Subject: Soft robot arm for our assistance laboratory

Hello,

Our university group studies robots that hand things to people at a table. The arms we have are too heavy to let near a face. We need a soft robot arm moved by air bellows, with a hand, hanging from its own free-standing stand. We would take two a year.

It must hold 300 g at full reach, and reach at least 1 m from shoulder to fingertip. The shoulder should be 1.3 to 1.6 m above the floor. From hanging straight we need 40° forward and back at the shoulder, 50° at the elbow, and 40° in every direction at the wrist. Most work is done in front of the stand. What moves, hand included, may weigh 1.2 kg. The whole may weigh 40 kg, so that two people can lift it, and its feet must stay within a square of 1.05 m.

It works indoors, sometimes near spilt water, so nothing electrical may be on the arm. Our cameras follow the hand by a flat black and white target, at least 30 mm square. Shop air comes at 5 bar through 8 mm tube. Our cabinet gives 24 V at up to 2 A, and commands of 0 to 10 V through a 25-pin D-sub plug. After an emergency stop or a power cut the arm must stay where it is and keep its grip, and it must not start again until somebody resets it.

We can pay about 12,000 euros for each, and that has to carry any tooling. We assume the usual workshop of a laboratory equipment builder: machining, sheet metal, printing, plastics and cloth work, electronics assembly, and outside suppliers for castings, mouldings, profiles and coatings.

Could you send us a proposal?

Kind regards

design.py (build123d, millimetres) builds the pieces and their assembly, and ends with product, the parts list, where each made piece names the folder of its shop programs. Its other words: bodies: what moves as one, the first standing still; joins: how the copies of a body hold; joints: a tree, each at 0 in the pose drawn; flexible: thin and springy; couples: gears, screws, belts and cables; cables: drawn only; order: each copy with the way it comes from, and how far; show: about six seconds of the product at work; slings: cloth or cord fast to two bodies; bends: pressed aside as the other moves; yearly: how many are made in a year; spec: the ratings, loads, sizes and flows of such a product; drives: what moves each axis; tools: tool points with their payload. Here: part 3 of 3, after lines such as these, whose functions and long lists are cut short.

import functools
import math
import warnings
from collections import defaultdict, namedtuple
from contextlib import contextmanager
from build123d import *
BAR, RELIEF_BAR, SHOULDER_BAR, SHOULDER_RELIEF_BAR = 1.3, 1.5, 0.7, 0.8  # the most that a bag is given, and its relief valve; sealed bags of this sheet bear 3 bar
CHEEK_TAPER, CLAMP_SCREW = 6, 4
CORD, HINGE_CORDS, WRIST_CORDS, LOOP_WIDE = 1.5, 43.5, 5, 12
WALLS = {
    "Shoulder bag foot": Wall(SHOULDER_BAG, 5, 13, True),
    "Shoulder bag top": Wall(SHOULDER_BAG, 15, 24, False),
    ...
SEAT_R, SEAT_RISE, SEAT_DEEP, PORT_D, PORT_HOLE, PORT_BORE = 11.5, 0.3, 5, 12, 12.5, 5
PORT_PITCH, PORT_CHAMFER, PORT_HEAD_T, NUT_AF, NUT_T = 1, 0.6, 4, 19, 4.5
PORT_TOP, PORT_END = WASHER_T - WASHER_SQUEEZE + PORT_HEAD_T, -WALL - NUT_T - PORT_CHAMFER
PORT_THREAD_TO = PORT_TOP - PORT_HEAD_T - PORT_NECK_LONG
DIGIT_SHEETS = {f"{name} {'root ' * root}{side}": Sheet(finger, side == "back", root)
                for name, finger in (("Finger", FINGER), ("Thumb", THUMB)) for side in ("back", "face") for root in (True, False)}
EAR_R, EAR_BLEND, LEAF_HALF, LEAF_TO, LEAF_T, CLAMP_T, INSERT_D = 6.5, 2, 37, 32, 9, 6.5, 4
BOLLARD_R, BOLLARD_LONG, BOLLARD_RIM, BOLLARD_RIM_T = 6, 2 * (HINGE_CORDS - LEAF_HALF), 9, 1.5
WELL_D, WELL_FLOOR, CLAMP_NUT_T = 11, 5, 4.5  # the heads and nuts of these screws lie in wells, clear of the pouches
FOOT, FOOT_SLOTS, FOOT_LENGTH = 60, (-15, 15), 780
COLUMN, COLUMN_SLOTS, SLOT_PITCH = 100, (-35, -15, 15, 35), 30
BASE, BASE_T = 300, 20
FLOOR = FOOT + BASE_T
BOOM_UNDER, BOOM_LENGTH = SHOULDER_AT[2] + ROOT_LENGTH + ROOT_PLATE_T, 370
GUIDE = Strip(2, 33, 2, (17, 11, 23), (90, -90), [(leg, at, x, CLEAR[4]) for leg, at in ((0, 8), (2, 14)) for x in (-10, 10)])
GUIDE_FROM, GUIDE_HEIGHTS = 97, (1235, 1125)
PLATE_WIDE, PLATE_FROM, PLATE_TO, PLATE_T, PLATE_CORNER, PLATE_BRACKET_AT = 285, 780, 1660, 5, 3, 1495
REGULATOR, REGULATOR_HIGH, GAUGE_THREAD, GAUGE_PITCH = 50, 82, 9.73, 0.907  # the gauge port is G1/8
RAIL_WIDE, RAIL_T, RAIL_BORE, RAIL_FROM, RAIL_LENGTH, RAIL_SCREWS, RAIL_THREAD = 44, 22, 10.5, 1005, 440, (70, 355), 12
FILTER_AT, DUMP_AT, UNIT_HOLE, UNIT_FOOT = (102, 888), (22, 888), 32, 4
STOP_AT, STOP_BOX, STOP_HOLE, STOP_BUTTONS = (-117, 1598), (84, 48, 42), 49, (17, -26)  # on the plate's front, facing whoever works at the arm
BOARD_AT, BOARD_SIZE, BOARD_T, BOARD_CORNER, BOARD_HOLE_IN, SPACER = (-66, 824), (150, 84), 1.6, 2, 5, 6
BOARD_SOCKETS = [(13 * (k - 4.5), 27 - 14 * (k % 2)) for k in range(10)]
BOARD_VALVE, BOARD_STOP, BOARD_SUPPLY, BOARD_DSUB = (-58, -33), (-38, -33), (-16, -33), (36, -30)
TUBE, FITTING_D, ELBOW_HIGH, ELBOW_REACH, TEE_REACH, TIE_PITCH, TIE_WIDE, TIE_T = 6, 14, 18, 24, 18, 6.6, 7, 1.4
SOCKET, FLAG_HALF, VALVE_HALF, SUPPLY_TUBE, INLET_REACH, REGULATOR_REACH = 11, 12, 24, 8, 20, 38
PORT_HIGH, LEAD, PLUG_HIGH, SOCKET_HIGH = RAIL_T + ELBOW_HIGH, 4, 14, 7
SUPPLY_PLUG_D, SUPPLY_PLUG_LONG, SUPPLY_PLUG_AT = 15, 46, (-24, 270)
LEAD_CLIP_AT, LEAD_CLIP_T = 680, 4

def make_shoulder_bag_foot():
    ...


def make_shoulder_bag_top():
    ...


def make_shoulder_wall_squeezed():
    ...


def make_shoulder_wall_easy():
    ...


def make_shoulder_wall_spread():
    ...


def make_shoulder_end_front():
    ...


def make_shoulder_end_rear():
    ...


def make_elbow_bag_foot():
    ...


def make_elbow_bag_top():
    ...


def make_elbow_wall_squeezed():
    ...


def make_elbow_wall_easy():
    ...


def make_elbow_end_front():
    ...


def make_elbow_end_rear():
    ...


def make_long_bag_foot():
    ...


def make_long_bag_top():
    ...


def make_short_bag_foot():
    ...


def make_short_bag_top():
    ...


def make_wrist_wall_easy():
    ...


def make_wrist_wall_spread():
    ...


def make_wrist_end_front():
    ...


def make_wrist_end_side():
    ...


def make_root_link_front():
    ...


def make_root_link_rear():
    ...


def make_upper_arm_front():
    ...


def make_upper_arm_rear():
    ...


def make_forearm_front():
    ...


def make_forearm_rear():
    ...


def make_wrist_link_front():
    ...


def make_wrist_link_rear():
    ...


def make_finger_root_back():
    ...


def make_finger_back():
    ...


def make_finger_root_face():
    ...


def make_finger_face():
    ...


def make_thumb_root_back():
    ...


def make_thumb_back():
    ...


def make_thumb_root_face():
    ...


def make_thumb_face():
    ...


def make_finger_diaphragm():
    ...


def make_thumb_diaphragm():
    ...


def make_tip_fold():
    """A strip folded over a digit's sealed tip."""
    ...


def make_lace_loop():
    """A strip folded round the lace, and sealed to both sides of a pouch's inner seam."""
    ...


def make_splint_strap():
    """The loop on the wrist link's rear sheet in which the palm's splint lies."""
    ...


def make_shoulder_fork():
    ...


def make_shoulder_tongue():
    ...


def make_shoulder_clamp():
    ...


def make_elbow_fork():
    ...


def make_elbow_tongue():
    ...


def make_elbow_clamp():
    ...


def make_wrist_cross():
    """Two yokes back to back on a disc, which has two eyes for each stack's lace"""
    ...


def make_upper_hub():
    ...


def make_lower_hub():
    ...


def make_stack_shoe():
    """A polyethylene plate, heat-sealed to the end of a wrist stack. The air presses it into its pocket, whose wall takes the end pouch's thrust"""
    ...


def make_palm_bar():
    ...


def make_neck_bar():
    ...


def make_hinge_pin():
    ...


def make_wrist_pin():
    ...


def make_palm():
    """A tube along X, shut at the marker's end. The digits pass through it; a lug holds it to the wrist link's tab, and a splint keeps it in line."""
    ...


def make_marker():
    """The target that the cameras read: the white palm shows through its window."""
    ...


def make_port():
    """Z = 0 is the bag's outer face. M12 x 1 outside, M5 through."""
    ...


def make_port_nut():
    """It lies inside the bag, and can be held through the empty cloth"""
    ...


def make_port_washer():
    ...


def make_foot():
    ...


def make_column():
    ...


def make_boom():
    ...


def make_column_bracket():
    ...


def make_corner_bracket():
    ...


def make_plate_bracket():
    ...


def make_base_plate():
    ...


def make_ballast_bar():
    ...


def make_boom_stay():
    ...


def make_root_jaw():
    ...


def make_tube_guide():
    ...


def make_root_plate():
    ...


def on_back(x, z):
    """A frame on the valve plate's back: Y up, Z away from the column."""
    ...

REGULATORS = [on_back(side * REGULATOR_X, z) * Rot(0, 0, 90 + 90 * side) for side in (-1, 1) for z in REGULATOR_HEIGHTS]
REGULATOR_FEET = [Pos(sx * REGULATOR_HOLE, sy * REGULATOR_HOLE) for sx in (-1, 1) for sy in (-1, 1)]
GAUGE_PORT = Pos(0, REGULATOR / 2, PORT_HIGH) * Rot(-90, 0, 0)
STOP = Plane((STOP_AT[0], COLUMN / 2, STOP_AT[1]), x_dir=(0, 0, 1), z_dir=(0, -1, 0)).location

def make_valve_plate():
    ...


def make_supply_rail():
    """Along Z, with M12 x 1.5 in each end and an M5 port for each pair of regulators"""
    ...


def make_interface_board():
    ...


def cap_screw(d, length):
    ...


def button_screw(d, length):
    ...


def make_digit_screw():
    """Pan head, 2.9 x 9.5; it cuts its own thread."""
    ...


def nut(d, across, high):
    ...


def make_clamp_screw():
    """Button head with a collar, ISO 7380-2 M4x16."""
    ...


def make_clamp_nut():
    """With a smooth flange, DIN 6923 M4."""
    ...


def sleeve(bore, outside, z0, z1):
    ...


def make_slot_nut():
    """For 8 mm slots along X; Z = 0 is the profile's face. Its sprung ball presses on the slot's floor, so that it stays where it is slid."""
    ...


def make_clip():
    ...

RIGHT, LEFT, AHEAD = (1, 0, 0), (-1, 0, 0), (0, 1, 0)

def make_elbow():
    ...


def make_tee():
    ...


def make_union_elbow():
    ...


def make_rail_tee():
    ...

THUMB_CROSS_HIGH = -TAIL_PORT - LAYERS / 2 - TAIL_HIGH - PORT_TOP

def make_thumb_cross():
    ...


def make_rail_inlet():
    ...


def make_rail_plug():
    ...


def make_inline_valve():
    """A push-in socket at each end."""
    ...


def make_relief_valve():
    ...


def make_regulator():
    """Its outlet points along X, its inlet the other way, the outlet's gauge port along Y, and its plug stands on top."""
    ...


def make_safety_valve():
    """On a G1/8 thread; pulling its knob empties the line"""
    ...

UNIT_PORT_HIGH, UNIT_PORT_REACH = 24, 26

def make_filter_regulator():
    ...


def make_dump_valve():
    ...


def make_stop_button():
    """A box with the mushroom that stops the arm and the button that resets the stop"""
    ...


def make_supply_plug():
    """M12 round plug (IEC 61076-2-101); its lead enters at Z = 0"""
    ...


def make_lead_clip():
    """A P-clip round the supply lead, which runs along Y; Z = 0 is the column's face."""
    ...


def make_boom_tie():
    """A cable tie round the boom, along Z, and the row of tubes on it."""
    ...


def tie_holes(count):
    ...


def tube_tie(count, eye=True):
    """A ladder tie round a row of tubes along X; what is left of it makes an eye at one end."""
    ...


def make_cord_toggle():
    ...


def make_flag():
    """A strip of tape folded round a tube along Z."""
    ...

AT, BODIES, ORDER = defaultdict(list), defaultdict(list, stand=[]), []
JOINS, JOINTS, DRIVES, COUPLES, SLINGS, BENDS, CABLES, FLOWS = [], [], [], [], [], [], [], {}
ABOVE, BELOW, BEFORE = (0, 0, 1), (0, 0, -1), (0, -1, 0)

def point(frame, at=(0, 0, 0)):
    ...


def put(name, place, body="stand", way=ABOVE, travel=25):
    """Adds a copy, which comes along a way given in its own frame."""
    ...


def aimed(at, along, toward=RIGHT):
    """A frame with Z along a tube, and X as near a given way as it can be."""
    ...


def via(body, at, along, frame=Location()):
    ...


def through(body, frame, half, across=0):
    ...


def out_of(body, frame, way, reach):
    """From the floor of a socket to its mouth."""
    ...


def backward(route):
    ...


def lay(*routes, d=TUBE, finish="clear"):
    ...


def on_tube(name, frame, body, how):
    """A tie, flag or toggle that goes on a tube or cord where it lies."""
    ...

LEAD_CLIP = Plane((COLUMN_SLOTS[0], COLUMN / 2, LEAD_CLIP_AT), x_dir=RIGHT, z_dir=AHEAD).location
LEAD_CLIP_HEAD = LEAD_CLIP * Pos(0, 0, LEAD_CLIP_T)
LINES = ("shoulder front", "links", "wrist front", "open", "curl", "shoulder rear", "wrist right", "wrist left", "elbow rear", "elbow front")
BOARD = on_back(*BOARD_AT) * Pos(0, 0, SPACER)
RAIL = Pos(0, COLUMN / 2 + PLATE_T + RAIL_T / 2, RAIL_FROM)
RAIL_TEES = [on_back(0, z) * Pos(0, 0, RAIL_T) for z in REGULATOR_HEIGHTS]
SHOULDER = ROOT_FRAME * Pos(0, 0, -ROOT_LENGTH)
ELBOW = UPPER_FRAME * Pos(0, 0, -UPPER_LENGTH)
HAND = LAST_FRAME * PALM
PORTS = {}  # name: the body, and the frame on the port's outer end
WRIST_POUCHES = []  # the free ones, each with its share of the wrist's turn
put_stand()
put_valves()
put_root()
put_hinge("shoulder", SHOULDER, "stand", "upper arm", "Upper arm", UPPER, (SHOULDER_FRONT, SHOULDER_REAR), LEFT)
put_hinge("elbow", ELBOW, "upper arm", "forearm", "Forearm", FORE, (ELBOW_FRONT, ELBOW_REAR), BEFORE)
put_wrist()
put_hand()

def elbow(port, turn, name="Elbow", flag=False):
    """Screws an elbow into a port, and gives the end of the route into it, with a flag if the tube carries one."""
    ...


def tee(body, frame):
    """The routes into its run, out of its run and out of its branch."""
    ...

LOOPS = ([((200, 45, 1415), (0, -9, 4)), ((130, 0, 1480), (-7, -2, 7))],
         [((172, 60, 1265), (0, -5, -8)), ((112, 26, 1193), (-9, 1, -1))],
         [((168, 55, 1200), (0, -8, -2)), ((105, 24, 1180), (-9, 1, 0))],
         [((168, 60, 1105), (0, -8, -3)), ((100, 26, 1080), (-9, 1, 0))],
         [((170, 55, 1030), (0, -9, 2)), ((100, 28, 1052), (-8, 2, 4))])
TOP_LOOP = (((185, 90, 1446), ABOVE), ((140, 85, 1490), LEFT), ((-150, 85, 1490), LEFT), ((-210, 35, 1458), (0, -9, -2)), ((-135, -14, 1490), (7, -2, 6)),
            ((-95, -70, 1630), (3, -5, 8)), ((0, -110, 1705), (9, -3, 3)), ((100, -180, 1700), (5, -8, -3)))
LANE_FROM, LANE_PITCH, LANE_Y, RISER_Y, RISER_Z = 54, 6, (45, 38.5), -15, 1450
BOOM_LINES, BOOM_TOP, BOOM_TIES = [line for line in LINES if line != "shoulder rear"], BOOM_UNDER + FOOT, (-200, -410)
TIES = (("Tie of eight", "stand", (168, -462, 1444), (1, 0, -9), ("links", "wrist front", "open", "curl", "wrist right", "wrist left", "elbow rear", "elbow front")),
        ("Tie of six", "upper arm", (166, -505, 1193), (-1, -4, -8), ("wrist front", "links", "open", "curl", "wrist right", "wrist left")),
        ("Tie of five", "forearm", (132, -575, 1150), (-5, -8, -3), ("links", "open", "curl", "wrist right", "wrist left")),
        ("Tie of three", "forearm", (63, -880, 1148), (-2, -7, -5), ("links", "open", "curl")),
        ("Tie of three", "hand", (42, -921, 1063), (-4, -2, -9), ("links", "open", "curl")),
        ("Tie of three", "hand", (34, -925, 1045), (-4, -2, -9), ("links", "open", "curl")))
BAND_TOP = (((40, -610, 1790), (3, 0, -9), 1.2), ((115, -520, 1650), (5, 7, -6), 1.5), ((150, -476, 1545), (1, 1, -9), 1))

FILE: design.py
# The cords' tails: body, joint, toggle, and places with directions in the joint's frame
TAILS = (("upper arm", ELBOW, Pos(-74, -8, 70) * Rot(0, -10, 0), ((-109, -29, 147), (-7, -4, 6)), ((-181, -65, 169), (-9, -4, -1)), ((-203, -74, 150), BELOW), ((-180, -64, 146), (6, 2, 7))),
         ("upper arm", ELBOW, Pos(-84, -14, 0) * Rot(0, -90, 0)),
         ("upper arm", ELBOW, None, ((-64, -3, 98), ABOVE), ((-90, -19, 147), (-8, -4, -3)), ((-169, -53, 101), (-9, -4, -2))),
         ("stand", SHOULDER, None, ((-93, -1, 61), (-5, 0, 8)), ((-148, -25, 72), (-6, -6, -5)), ((-268, -164, -70), (-5, -6, -6))),
         ("stand", SHOULDER, None, ((-90, 2, 64), (-5, 0, 8)), ((-152, -25, 76), (-6, -6, -5)), ((-264, -164, -76), (-5, -6, -6))),
         ("stand", SHOULDER, None, ((-118, 46, 57), (-7, 1, 6)), ((-184, 16, 48), (0, -4, -8)), ((-233, -62, -69), (-8, -4, 0)), ((-293, -56, -17), (-2, 3, 8)), ((-281, -13, 35), (5, 5, 6))),
         ("stand", SHOULDER, None, ((-125, 48, 68), (-7, 1, 6)), ((-189, 19, 59), (3, -3, -8)), ((-156, -20, -69), (-2, -5, -7)), ((-212, -61, -108), (-8, -4, 0)),
          ((-287, -45, -21), (-2, 3, 8)), ((-289, 12, 72), (2, 5, 7))))


def tied(line, *ties):
    return [spot for k in ties for spot in through(TIES[k][1], aimed(*TIES[k][2:4]), TIE_WIDE / 2 + 1, tie_holes(len(TIES[k][4]))[TIES[k][4].index(line)])]


def lane(line):
    """A line's side of the column, its regulator from the top, and where it rises."""
    index = LINES.index(line)
    side, k = (-1, index) if index < 5 else (1, 9 - index)
    return side, k, side * (LANE_FROM + (LANE_PITCH + 2) * (4 - k))


def outlet(line):
    side, k, _ = lane(line)
    return out_of("stand", REGULATORS[k + 5 * (side > 0)] * Pos(0, 0, PORT_HIGH), RIGHT, REGULATOR_REACH)


def riser(line):
    """From a line's regulator, round the plate, through the guides, and up beside the column."""
    side, k, x = lane(line)
    route = outlet(line)
    for (out, y, z), (dx, dy, dz) in LOOPS[k]:
        route += via("stand", (side * out, y, z), (side * dx, dy, dz))
    for z in GUIDE_HEIGHTS[:(k + 1) // 2][::-1]:
        route += through("stand", Pos(side * (LANE_FROM + LANE_PITCH * (4 - k)), LANE_Y[k % 2], z), GUIDE.width / 2)
    return route + via("stand", (x, RISER_Y, RISER_Z + 120 * (k == 0)), ABOVE)


def on_boom(line):
    """Up to the boom, and along its top under the two ties that carry the band's weight"""
    x, along = lane(line)[2], tie_holes(len(BOOM_LINES))[BOOM_LINES.index(line)]
    route = via("stand", (x, RISER_Y, BOOM_UNDER), ABOVE) + via("stand", (x, -COLUMN / 2 - 20, BOOM_TOP + 30), BEFORE)
    return route + [spot for y in BOOM_TIES for spot in through("stand", aimed((along, y, BOOM_TOP + TUBE / 2), BEFORE), 2 * TIE_WIDE)]


def arch(line):
    """Over the boom's end, and down into the first tie."""
    across = tie_holes(len(TIES[0][4]))[TIES[0][4].index(line)]
    return on_boom(line) + [spot for at, way, spread in BAND_TOP for spot in via("stand", (at[0] + spread * across, *at[1:]), way)]


def inline_valve(name, z):
    """The routes into and out of a valve on the links' line, beside the column"""
    frame = aimed((lane("links")[2], RISER_Y - 25, z), ABOVE, BEFORE)
    put(name, frame, way=RIGHT)
    return backward(out_of("stand", frame, BELOW, VALVE_HALF)), out_of("stand", frame, ABOVE, VALVE_HALF)


def lay_link_line():
    """One line keeps all four links hard, through a check valve and past a relief valve."""
    check, relief = inline_valve("Check valve", 1560), inline_valve("Relief valve", 1630)
    root = tee("stand", aimed((lane("links")[2], RISER_Y - 25, 1695), ABOVE, BEFORE))
    upper = tee("upper arm", aimed((146, -499, 1350), (1, 1, -9), (-9, 4, 0)))
    fore = tee("forearm", aimed((93, -629, 1145), (-3, -9, 0), (-8, 3, 4)))
    corner = aimed((-13, -924, 972), (5, 0, 7), (-7, 3, 6))
    put("Union elbow", corner, "hand", LEFT, 10)
    lay(riser("links"), check[0])
    lay(check[1], relief[0])
    lay(relief[1], root[0])
    lay(root[1], arch("links"), tied("links", 0), upper[0])
    lay(upper[1], tied("links", 1, 2), fore[0])
    lay(fore[1], tied("links", 3, 4, 5), backward(out_of("hand", corner, ABOVE, ELBOW_REACH)))
    lay(root[2], via("stand", (-65, -270, 1675), (3, -9, -1)), elbow("root link", 180))
    lay(upper[2], elbow("upper arm", 0, flag="up"))
    lay(fore[2], elbow("forearm", 0))
    lay(out_of("hand", corner, RIGHT, ELBOW_REACH), elbow("wrist link", -14))


def lay_stack_lines():
    lay(riser("shoulder front"), on_boom("shoulder front"), via("stand", (-15, -462, 1780), (3, 1, -9)), elbow("shoulder front", 90))
    lay(outlet("shoulder rear"), *(via("stand", *spot) for spot in TOP_LOOP), elbow("shoulder rear", 90))
    lay(riser("elbow front"), arch("elbow front"), tied("elbow front", 0), via("upper arm", (150, -528, 1340), (-6, -3, -6)), elbow("elbow front", 16, "White elbow", "up"))
    lay(riser("elbow rear"), arch("elbow rear"), tied("elbow rear", 0), via("upper arm", (172, -435, 1345), (-3, 3, -8)), elbow("elbow rear", 125, flag="up"))
    lay(riser("wrist front"), arch("wrist front"), tied("wrist front", 0), via("upper arm", (158, -476, 1320), (-1, -1, -9)), tied("wrist front", 1),
        via("forearm", (108, -622, 1184), (-3, -9, 2)), elbow("wrist front", 8, flag="up"))
    lay(riser("wrist right"), arch("wrist right"), tied("wrist right", 0, 1, 2), via("forearm", (90, -680, 1115), (-3, -4, -7)), elbow("wrist right", 180))
    lay(riser("wrist left"), arch("wrist left"), tied("wrist left", 0, 1, 2), via("forearm", (100, -620, 1095), (-4, 0, -8)),
        via("forearm", (40, -600, 1020), (-8, 4, -2)), via("forearm", (-55, -575, 1030), (-8, -1, 4)), elbow("wrist left", 170))


def lay_hand_lines():
    """The backs of the three digits share one line, their faces the other. One of the two is always filled, so no digit hangs limp."""
    first, second = (tee("hand", HAND * aimed((140, -56, 31), (1, 4, -8), branch) * Pos(0, 0, along)) for branch, along in (((-9, 2, 1), 0), ((-4, 9, 0), 2 * TEE_REACH + 3)))
    cross = PORTS["thumb back"][1] * Pos(0, 0, THUMB_CROSS_HIGH)
    put("Thumb cross", PORTS["thumb back"][1], "hand")
    lay(riser("curl"), arch("curl"), tied("curl", *range(len(TIES))), via("hand", (156, -50, 25), (0, 4, -8), HAND), via("hand", (150, 20, -12), (-5, 8, 2), HAND),
        via("hand", (55, 100, 25), (-8, 3, 2), HAND), backward(out_of("hand", cross, ABOVE, TEE_REACH)))
    lay(out_of("hand", cross, LEFT, TEE_REACH), elbow("near finger back", 180))
    lay(out_of("hand", cross, RIGHT, TEE_REACH), elbow("far finger back", 0))
    lay(riser("open"), arch("open"), tied("open", *range(len(TIES))), first[0])
    lay(first[2], elbow("thumb face", 175, flag="up"))
    lay(first[1], second[0])
    lay(second[2], elbow("far finger face", 20, flag="up"))
    lay(second[1], via("hand", (135, 35, -56), (-5, 8, -1), HAND), via("hand", (55, 76, -44), (-9, 1, 1), HAND), elbow("near finger face", -22, flag="down"))


def lay_supply():
    """Shop air comes to the filter's free socket, and goes through the dump valve and the rail to the regulators"""
    port = Pos(0, 0, UNIT_PORT_HIGH)
    lay(out_of("stand", on_back(*FILTER_AT) * port, RIGHT, UNIT_PORT_REACH), backward(out_of("stand", on_back(*DUMP_AT) * port, LEFT, UNIT_PORT_REACH)), d=SUPPLY_TUBE)
    lay(out_of("stand", on_back(*DUMP_AT) * port, RIGHT, UNIT_PORT_REACH), via("stand", (0, 0, UNIT_PORT_HIGH), AHEAD, on_back(DUMP_AT[0] - 59, DUMP_AT[1] + 32)),
        backward(out_of("stand", RAIL, BELOW, INLET_REACH)), d=SUPPLY_TUBE)
    for k, regulator in enumerate(REGULATORS):
        lay(out_of("stand", RAIL_TEES[k % 5] * Pos(0, 0, ELBOW_HIGH), RIGHT if k < 5 else LEFT, TEE_REACH), backward(out_of("stand", regulator * Pos(0, 0, PORT_HIGH), LEFT, REGULATOR_REACH)))


def lay_leads():
    for k, (regulator, socket) in enumerate(zip(REGULATORS, BOARD_SOCKETS[5:] + BOARD_SOCKETS[4::-1])):
        x, z, high = regulator.position.X, regulator.position.Z, REGULATOR_HIGH + 36 + (LEAD + 5) * (4 - k % 5)
        plug = point(BOARD, (*socket, BOARD_T + SOCKET_HIGH))
        lay(via("stand", (0, 0, REGULATOR_HIGH + PLUG_HIGH), ABOVE, regulator), *(via("stand", (0, 0, high), BEFORE, on_back(x, level)) for level in (z - 30, RAIL_FROM - 25)),
            [["stand", plug, BEFORE]], d=LEAD, finish="black rubber")
    for start, over, terminal in ((via("stand", (STOP_BOX[0] / 2, 0, STOP_BOX[2] / 2), RIGHT, STOP) + via("stand", (STOP_AT[0], COLUMN / 2, PLATE_TO + 14), AHEAD),
                                   [((0, 115, 1450), BELOW), ((0, 115, 990), BELOW), ((-12, 106, 900), BELOW)], BOARD_STOP),
                                  (via("stand", (0, -14, 68), BEFORE, on_back(*DUMP_AT)), [((20, 110, 825), (0, -2, -9))], BOARD_VALVE)):
        lay(start, *(via("stand", *spot) for spot in over), via("stand", (terminal[0], terminal[1] - 14, 44), (0, -9, -3), BOARD),
            via("stand", (terminal[0], terminal[1] - 29, 26), BELOW, BOARD), via("stand", (terminal[0], terminal[1] - 5, BOARD_T + 4), AHEAD, BOARD), d=LEAD, finish="black rubber")
    x, y = SUPPLY_PLUG_AT
    plug = Plane((x, y, SUPPLY_PLUG_D / 2), z_dir=AHEAD).location
    put("Supply plug", plug, way=AHEAD)
    put("Lead clip", LEAD_CLIP)
    put("Stay screw", LEAD_CLIP_HEAD, travel=14)
    lay(via("stand", (BOARD_SUPPLY[0], BOARD_SUPPLY[1] - 5, BOARD_T + 4), BEFORE, BOARD), *(via("stand", (x, COLUMN / 2 + LEAD_CLIP_T, z), BELOW) for z in (LEAD_CLIP_AT + 10, 3 * FLOOR)),
        via("stand", (x, BASE / 2 + 20, FLOOR + 20), (0, 6, -8)), via("stand", (0, 0, 0), ABOVE, plug), d=LEAD, finish="black rubber")


def lay_tails():
    """What is left of the cords at the left of shoulder and elbow stands out from their knots; two ends carry toggles."""
    for body, frame, toggle, *spots in TAILS:
        route = via(body, (-HINGE_CORDS, -BOLLARD_R - CORD, BOLLARD_R + CORD), (-9, 1, 1), frame)
        if toggle:
            on_tube("Cord toggle", frame * toggle, body, "threaded")
            route += through(body, frame * toggle, 5)
        lay(route, *(via(body, *spot, frame) for spot in spots), d=CORD, finish="black plastic")


for tie_name, tie_body, *tie_place, _ in TIES:
    on_tube(tie_name, aimed(*tie_place), tie_body, "tied")
for tie_y in BOOM_TIES:
    JOINS.append([on_tube("Boom tie", Pos(0, tie_y, BOOM_UNDER + FOOT / 2) * Rot(90, 0, 0), "stand", "tied"), "Boom-1", "tie"])
lay_tails()
lay_link_line()
lay_stack_lines()
lay_hand_lines()
lay_supply()
lay_leads()


def copies(piece, name):
    return [place * piece for place in AT[name]]


if __name__ == "__main__":
    assembly = Compound(children=[
        *copies(make_base_plate(), "Base plate"),  # Base plate
        *copies(make_foot(), "Foot"),  # Foot
        *copies(make_slot_nut(), "Slot nut"),  # Slot nut
        *copies(make_corner_bracket(), "Corner bracket"),  # Corner bracket
        *copies(cap_screw(6, 16), "Frame screw"),  # Frame screw
        *copies(make_ballast_bar(), "Ballast bar"),  # Ballast bar
        *copies(make_column(), "Column"),  # Column
        *copies(make_column_bracket(), "Column bracket"),  # Column bracket

        *copies(make_boom(), "Boom"),  # Boom
        *copies(make_boom_stay(), "Boom stay"),  # Boom stay
        *copies(cap_screw(6, 12), "Stay screw"),  # Stay screw
        *copies(make_valve_plate(), "Valve plate"),  # Valve plate
        *copies(make_regulator(), "Regulator"),  # Regulator
        *copies(make_safety_valve(), "Shoulder safety valve"),  # Shoulder safety valve
        *copies(make_safety_valve(), "Safety valve"),  # Safety valve
        *copies(button_screw(4, 10), "Regulator screw"),  # Regulator screw
        *copies(make_tube_guide(), "Tube guide"),  # Tube guide
        *copies(button_screw(4, 6), "Guide screw"),  # Guide screw
        *copies(make_filter_regulator(), "Filter regulator"),  # Filter regulator
        *copies(button_screw(4, 8), "Unit screw"),  # Unit screw
        *copies(make_dump_valve(), "Dump valve"),  # Dump valve
        *copies(make_stop_button(), "Stop button"),  # Stop button
        *copies(sleeve(3.2, 6, 0, SPACER), "Board spacer"),  # Board spacer
        *copies(make_interface_board(), "Interface board"),  # Interface board
        *copies(button_screw(3, 12), "Long M3 screw"),  # Long M3 screw
        *copies(make_supply_rail(), "Supply rail"),  # Supply rail
        *copies(make_rail_inlet(), "Rail inlet"),  # Rail inlet
        *copies(make_rail_plug(), "Rail plug"),  # Rail plug
        *copies(make_rail_tee(), "Rail tee"),  # Rail tee
        *copies(cap_screw(6, 35), "Rail screw"),  # Rail screw
        *copies(make_plate_bracket(), "Plate bracket"),  # Plate bracket
        *copies(cap_screw(6, 20), "Plate screw"),  # Plate screw
        *copies(nut(6, 10, 5.2), "Plate nut"),  # Plate nut
        *copies(make_root_link_front(), "Root link front"),  # Root link front
        *copies(make_port_washer(), "Port washer"),  # Port washer
        *copies(make_port(), "Port"),  # Port
        *copies(make_port_nut(), "Port nut"),  # Port nut
        *copies(make_root_link_rear(), "Root link rear"),  # Root link rear
        *copies(make_root_jaw(), "Root jaw"),  # Root jaw
        *copies(button_screw(3, 16), "Jaw screw"),  # Jaw screw
        *copies(nut(3, 5.5, 4), "Jaw nut"),  # Jaw nut
        *copies(make_root_plate(), "Root plate"),  # Root plate
        *copies(cap_screw(5, 20), "Root screw"),  # Root screw
        *copies(nut(5, 8, 6.2), "Root nut"),  # Root nut
        *copies(make_shoulder_fork(), "Shoulder fork"),  # Shoulder fork
        *copies(sleeve(3, INSERT_D, -4, 0), "Insert"),  # Insert
        *copies(make_shoulder_clamp(), "Shoulder clamp"),  # Shoulder clamp
        *copies(make_clamp_screw(), "Clamp screw"),  # Clamp screw
        *copies(make_clamp_nut(), "Clamp nut"),  # Clamp nut
        *copies(make_shoulder_tongue(), "Shoulder tongue"),  # Shoulder tongue
        *copies(make_hinge_pin(), "Hinge pin"),  # Hinge pin
        *copies(make_clip(), "Pin clip"),  # Pin clip
        *copies(make_upper_arm_front(), "Upper arm front"),  # Upper arm front
        *copies(make_upper_arm_rear(), "Upper arm rear"),  # Upper arm rear
        *copies(make_shoulder_bag_top(), "Shoulder bag top"),  # Shoulder bag top
        *copies(make_shoulder_bag_foot(), "Shoulder bag foot"),  # Shoulder bag foot
        *copies(make_lace_loop(), "Lace loop"),  # Lace loop
        *copies(make_shoulder_wall_easy(), "Shoulder wall easy"),  # Shoulder wall easy
        *copies(make_shoulder_wall_squeezed(), "Shoulder wall squeezed"),  # Shoulder wall squeezed
        *copies(make_shoulder_end_front(), "Shoulder end front"),  # Shoulder end front
        *copies(make_shoulder_wall_spread(), "Shoulder wall spread"),  # Shoulder wall spread
        *copies(make_shoulder_end_rear(), "Shoulder end rear"),  # Shoulder end rear
        *copies(make_elbow_fork(), "Elbow fork"),  # Elbow fork
        *copies(make_elbow_clamp(), "Elbow clamp"),  # Elbow clamp
        *copies(make_elbow_tongue(), "Elbow tongue"),  # Elbow tongue
        *copies(make_forearm_front(), "Forearm front"),  # Forearm front
        *copies(make_forearm_rear(), "Forearm rear"),  # Forearm rear
        *copies(make_elbow_bag_top(), "Elbow bag top"),  # Elbow bag top
        *copies(make_elbow_bag_foot(), "Elbow bag foot"),  # Elbow bag foot
        *copies(make_elbow_wall_squeezed(), "Elbow wall squeezed"),  # Elbow wall squeezed
        *copies(make_elbow_end_front(), "Elbow end front"),  # Elbow end front
        *copies(make_elbow_wall_easy(), "Elbow wall easy"),  # Elbow wall easy
        *copies(make_elbow_end_rear(), "Elbow end rear"),  # Elbow end rear
        *copies(make_upper_hub(), "Upper hub"),  # Upper hub
        *copies(make_neck_bar(), "Neck bar"),  # Neck bar
        *copies(button_screw(3, 8), "Tab screw"),  # Tab screw
        *copies(make_wrist_cross(), "Wrist cross"),  # Wrist cross
        *copies(make_wrist_pin(), "Wrist pin"),  # Wrist pin
        *copies(make_lower_hub(), "Lower hub"),  # Lower hub
        *copies(make_wrist_link_front(), "Wrist link front"),  # Wrist link front
        *copies(make_wrist_link_rear(), "Wrist link rear"),  # Wrist link rear
        *copies(make_splint_strap(), "Splint strap"),  # Splint strap
        *copies(make_long_bag_top(), "Long bag top"),  # Long bag top
        *copies(make_long_bag_foot(), "Long bag foot"),  # Long bag foot
        *copies(make_wrist_wall_spread(), "Wrist wall spread"),  # Wrist wall spread
        *copies(make_wrist_wall_easy(), "Wrist wall easy"),  # Wrist wall easy
        *copies(make_wrist_end_front(), "Wrist end front"),  # Wrist end front
        *copies(make_short_bag_top(), "Short bag top"),  # Short bag top
        *copies(make_short_bag_foot(), "Short bag foot"),  # Short bag foot
        *copies(make_wrist_end_side(), "Wrist end side"),  # Wrist end side
        *copies(make_stack_shoe(), "Stack shoe"),  # Stack shoe
        *copies(make_palm(), "Palm"),  # Palm
        *copies(make_palm_bar(), "Palm bar"),  # Palm bar
        *copies(make_finger_diaphragm(), "Finger diaphragm"),  # Finger diaphragm
        *copies(make_finger_root_back(), "Finger root back"),  # Finger root back
        *copies(make_finger_back(), "Finger back"),  # Finger back
        *copies(make_finger_root_face(), "Finger root face"),  # Finger root face
        *copies(make_finger_face(), "Finger face"),  # Finger face
        *copies(make_tip_fold(), "Tip fold"),  # Tip fold
        *copies(make_thumb_diaphragm(), "Thumb diaphragm"),  # Thumb diaphragm
        *copies(make_thumb_root_back(), "Thumb root back"),  # Thumb root back
        *copies(make_thumb_back(), "Thumb back"),  # Thumb back
        *copies(make_thumb_root_face(), "Thumb root face"),  # Thumb root face
        *copies(make_thumb_face(), "Thumb face"),  # Thumb face
        *copies(make_digit_screw(), "Digit screw"),  # Digit screw
        *copies(make_marker(), "Marker"),  # Marker
        *copies(tube_tie(8, eye=False), "Tie of eight"),  # Tie of eight
        *copies(tube_tie(6), "Tie of six"),  # Tie of six
        *copies(tube_tie(5), "Tie of five"),  # Tie of five
        *copies(tube_tie(3), "Tie of three"),  # Tie of three
        *copies(make_boom_tie(), "Boom tie"),  # Boom tie
        *copies(make_cord_toggle(), "Cord toggle"),  # Cord toggle
        *copies(make_inline_valve(), "Check valve"),  # Check valve
        *copies(make_relief_valve(), "Relief valve"),  # Relief valve
        *copies(make_tee(), "Tee"),  # Tee
        *copies(make_union_elbow(), "Union elbow"),  # Union elbow
        *copies(make_elbow(), "Elbow"),  # Elbow
        *copies(make_flag(), "Flag"),  # Flag
        *copies(make_elbow(), "White elbow"),  # White elbow
        *copies(make_thumb_cross(), "Thumb cross"),  # Thumb cross
        *copies(make_supply_plug(), "Supply plug"),  # Supply plug
        *copies(make_lead_clip(), "Lead clip"),  # Lead clip
    ])


def made(material, finish, *names, **more):
    return {name: {"folder": name.lower().replace(" ", "_"), "material": material, "finish": finish, **more} for name in names}


def thread(male, d, pitch, start, end):
    return {"male": male, "d": d, "pitch": pitch, "from": list(start), "to": list(end)}


def bought(what, finish, material, grams, *threads):
    return {"bought": what, "finish": finish, "material": material, "grams": grams, **({"threads": list(threads)} if threads else {})}


def pose(shoulder, elbow_turn, pitch, yaw, grip, seconds):
    """A step of the show. The wrist's free pouches share its turn evenly."""
    move = {"shoulder": shoulder, "elbow": elbow_turn, "wrist pitch": pitch, "wrist yaw": yaw, "near finger": grip, "far finger": grip, "thumb": max(0.5 * grip, -5)}
    for body, share in WRIST_POUCHES:
        move.update({body + ".lean": (share - 1) * pitch, body + ".tilt": share * yaw})
    return {"move": move, "seconds": seconds}


ORANGE, WHITE, BLACK, ANODISED = "#ea7d16 plastic", "white plastic", "black plastic", "aluminium"
M5_STEM = thread(True, PORT_BORE, 0.8, (0, 0, 0), (0, 0, -4))
RAIL_END = thread(True, RAIL_THREAD, 1.5, (0, 0, 0), (0, 0, -8))
LINK_SHEETS = [f"{link} {side}" for link in ("Root link", "Upper arm", "Forearm", "Wrist link") for side in ("front", "rear")]

product = {
    "name": "Inflatable robot arm on its stand",
    "yearly": 2,
    "pieces": {
        **made("fabric", ORANGE, *WALLS, *LINK_SHEETS, *DIGIT_SHEETS, "Finger diaphragm", "Thumb diaphragm", "Tip fold", "Lace loop", "Splint strap", flexible=True),
        **made("PA12", WHITE, "Palm"),
        **made("PA12", ORANGE, "Shoulder fork", "Shoulder tongue", "Shoulder clamp", "Elbow fork", "Elbow tongue", "Elbow clamp", "Upper hub", "Lower hub", "Wrist cross"),
        **made("acetal (POM)", WHITE, "Palm bar", "Neck bar", "Hinge pin", "Wrist pin"),
        **made("HDPE", WHITE, "Stack shoe"),
        **made("acetal (POM)", WHITE, "Port", threads=[thread(True, PORT_D, PORT_PITCH, (0, 0, PORT_END), (0, 0, PORT_THREAD_TO)), thread(False, PORT_BORE, 0.8, (0, 0, PORT_TOP), (0, 0, PORT_END))]),
        **made("acetal (POM)", WHITE, "Port nut", threads=[thread(False, PORT_D, PORT_PITCH, (0, 0, NUT_T), (0, 0, 0))]),
        **made("rubber EPDM", "black rubber", "Port washer"),
        **made("PET", BLACK, "Marker"),
        **made("aluminium 6063-T6", ANODISED, "Foot", "Column", "Boom", "Column bracket", "Corner bracket", "Plate bracket", "Supply rail"),
        **made("aluminium 6061-T6", ANODISED, "Base plate", "Root plate"),
        **made("aluminium 5052-H32", ANODISED, "Valve plate", "Boom stay", "Root jaw", "Tube guide"),
        **made("mild steel S235", "zinc steel", "Ballast bar"),
        **made("FR4", "green plastic", "Interface board"),
        **{name: {"bought": size, "finish": "zinc steel"} for name, size in (("Frame screw", "ISO4762 M6x16"), ("Stay screw", "ISO4762 M6x12"), ("Plate screw", "ISO4762 M6x20"),
                                                                             ("Rail screw", "ISO4762 M6x35"), ("Root screw", "ISO4762 M5x20"), ("Regulator screw", "ISO7380 M4x10"))},
        "Unit screw": {"bought": "ISO7380 M4x8"}, "Guide screw": {"bought": "ISO7380 M4x6"},
        "Jaw screw": {"bought": "ISO7380 M3x16"}, "Long M3 screw": {"bought": "ISO7380 M3x12"}, "Tab screw": {"bought": "ISO7380 M3x8"},
        "Plate nut": {"bought": "ISO4032 M6"}, "Root nut": {"bought": "ISO7040 M5"}, "Jaw nut": {"bought": "ISO10511 M3"},
        "Digit screw": {"bought": "TAPPING 2.9x9.5"}, "Insert": {"bought": "INSERT M3x4"}, "Pin clip": {"bought": "DIN6799 3.2"},
        "Clamp screw": bought("flanged button head screw M4x16, ISO 7380-2, with locking patch", "blackened steel", "bolt steel 23MnB4", 1.9, thread(True, CLAMP_SCREW, 0.7, (0, 0, 0), (0, 0, -16))),
        "Clamp nut": bought("flange nut M4, DIN 6923, without serration", "zinc steel", "cold-heading steel C10C", 1.4, thread(False, CLAMP_SCREW, 0.7, (0, 0, 0), (0, 0, CLAMP_NUT_T))),
        "Slot nut": bought("slot nut M6 with spring ball, for 8 mm slots", "zinc steel", "mild steel S235", 7, thread(False, 6, 1, (0, 0, -0.5), (0, 0, -7))),
        "Board spacer": bought("nylon spacer 6 x 3.2 x 6", WHITE, "PA6", 0.2),
        "Elbow": bought("push-in elbow M5 with seal, for 6 mm tube", BLACK, "PBT-GF30", 6, M5_STEM),
        "White elbow": bought("push-in elbow M5 with seal, for 6 mm tube, white", WHITE, "PBT-GF30", 6, M5_STEM),
        "Union elbow": bought("push-in union elbow for 6 mm tube", BLACK, "PBT-GF30", 6),
        "Tee": bought("push-in union tee for 6 mm tube", "#dedbd0 plastic", "PBT-GF30", 7),
        "Thumb cross": bought("push-in union cross for 6 mm tube, on an M5 standpipe with seal", "#dedbd0 plastic", "PBT-GF30", 11, M5_STEM),
        "Rail tee": bought("push-in branch tee M5 with seal, for 6 mm tube", "#dedbd0 plastic", "PBT-GF30", 8, M5_STEM),
        "Rail inlet": bought("push-in connector M12x1.5 for 8 mm tube, with seal", "nickel", "brass C360", 20, RAIL_END),
        "Rail plug": bought("screw plug DIN 908 M12x1.5, with seal", "zinc steel", "mild steel S235", 11, RAIL_END),
        "Check valve": bought("in-line check valve for 6 mm tube, opens at 0.05 bar", "#dedbd0 plastic", "PBT-GF30", 9),
        "Relief valve": bought(f"in-line relief valve {RELIEF_BAR} bar with vent button, for 6 mm tube", "#dedbd0 plastic", "PBT-GF30", 18),
        **{name: bought(f"safety relief valve G1/8, {bar} bar, with pull knob and seal", "brass", "brass C360", 20, thread(True, GAUGE_THREAD, GAUGE_PITCH, (0, 0, 0), (0, 0, -6)))
           for name, bar in (("Safety valve", RELIEF_BAR), ("Shoulder safety valve", SHOULDER_RELIEF_BAR))},
        "Regulator": bought("electro-pneumatic regulator 0 to 2 bar with pressure sensor, fill and vent valves both shut when off, 24 V 3 W, 0 to 10 V", "#c9c9c4 paint", "aluminium A380", 250,
                            *(thread(False, 4, 0.7, point(foot), point(foot, (0, 0, 8))) for foot in REGULATOR_FEET),
                            thread(False, GAUGE_THREAD, GAUGE_PITCH, point(GAUGE_PORT), point(GAUGE_PORT, (0, 0, -8)))),
        "Filter regulator": bought("filter regulator 5 um, 0.5 to 4 bar, with locking knob, for 8 mm tube", "#c9c9c4 paint", "aluminium A380", 210),
        "Dump valve": bought("3/2 solenoid soft-start and dump valve with silencer, 24 V 2 W, for 8 mm tube", "#c9c9c4 paint", "aluminium A380", 190),
        "Stop button": bought("emergency stop button (opening contact) and reset push button (closing contact) in one box, 24 V 3 A", "#c0281e plastic", "PC", 150),
        "Supply plug": bought("power plug M12 on the supply lead, 24 V 4 A", BLACK, "PBT-GF30", 14),
        **{name: {**bought(f"nylon ladder tie round {len(lines)} tubes", "#ecebe4 plastic", "PA6", 2), "flexible": True} for name, *_, lines in TIES},
        "Boom tie": {**bought("nylon cable tie 7 x 300", "#ecebe4 plastic", "PA6", 3), "flexible": True},
        "Lead clip": bought("nylon P-clip for 4 mm cable, M6", BLACK, "PA6", 1),
        "Cord toggle": bought("toggle for 1.5 mm cord", WHITE, "PA6", 0.8),
        "Flag": bought("tape flag for 6 mm tube", "#ecdcd4 plastic", "PVC", 0.2),
    },
    "bodies": dict(BODIES),
    "joins": JOINS,
    "joints": JOINTS,
    "couples": COUPLES,
    "slings": SLINGS,
    "bends": BENDS,
    "drives": DRIVES,
    "tools": [{"on": "Palm-1", "at": point(HAND, (0, -70, -70)), "payload_kg": 0.3}],  # at full reach, an estimate; the hand alone holds 0.7 kg
    # Air: 5 bar from the shop, filter regulator locked at 2.5 bar, soft-start and dump valve, rail, ten regulators, one 6 mm tube from each.
    #   Seven lines fill the seven stacks, one the links (check valve, relief valve), two the hand: one curls the three digits, the other straightens them.
    #   The shoulder's stacks get 0.7 bar at most, all else 1.3. Each line has its own safety valve on the regulator's outlet (0.8 and 1.5 bar).
    #   The links' regulator is set higher by the 0.05 bar that opens their check valve.
    # 24 V, 2 A from the control cabinet by the supply plug and its lead to J1 of the interface board, then through F1 (2 A, in a holder), the stop button and relay K1.
    #   Stop and reset buttons: one four-core lead to J2. K1 holds itself in; after a stop or a power cut it stays out until the reset button is pressed.
    #   Regulators 1 to 10: 0.12 A each, with their 0 to 10 V command and their pressure signal, by four-core leads from J11 to J20.
    #   Dump valve: 0.08 A, by its lead from J3. A stop cuts it and all regulators: the rail vents and the regulators shut, so the arm stands and the hand
    #   keeps its grip. The safety valves' knobs let them down by hand.
    #   Commands, pressure signals and K1's free contact go to the cabinet by the 25-pin socket J4. While that contact is open the cabinet freezes its
    #   commands, so a reset moves nothing. No wire goes to the arm.
    "cables": CABLES,
    "order": ORDER,
    "show": [pose(-24, -20, -20, 20, -30, 1.5), pose(-24, -20, -20, 20, 45, 1), pose(6, 12, 22, -20, 45, 2), pose(6, 12, 22, -20, -25, 1), pose(0, 0, 0, 0, 0, 1)],
    "spec": {"grams": 38000,
             "volts": 24, "watts": 34, "flows": [FLOWS[stack] for stack in ("shoulder rear", "elbow rear", "wrist front", "wrist right")]},
}
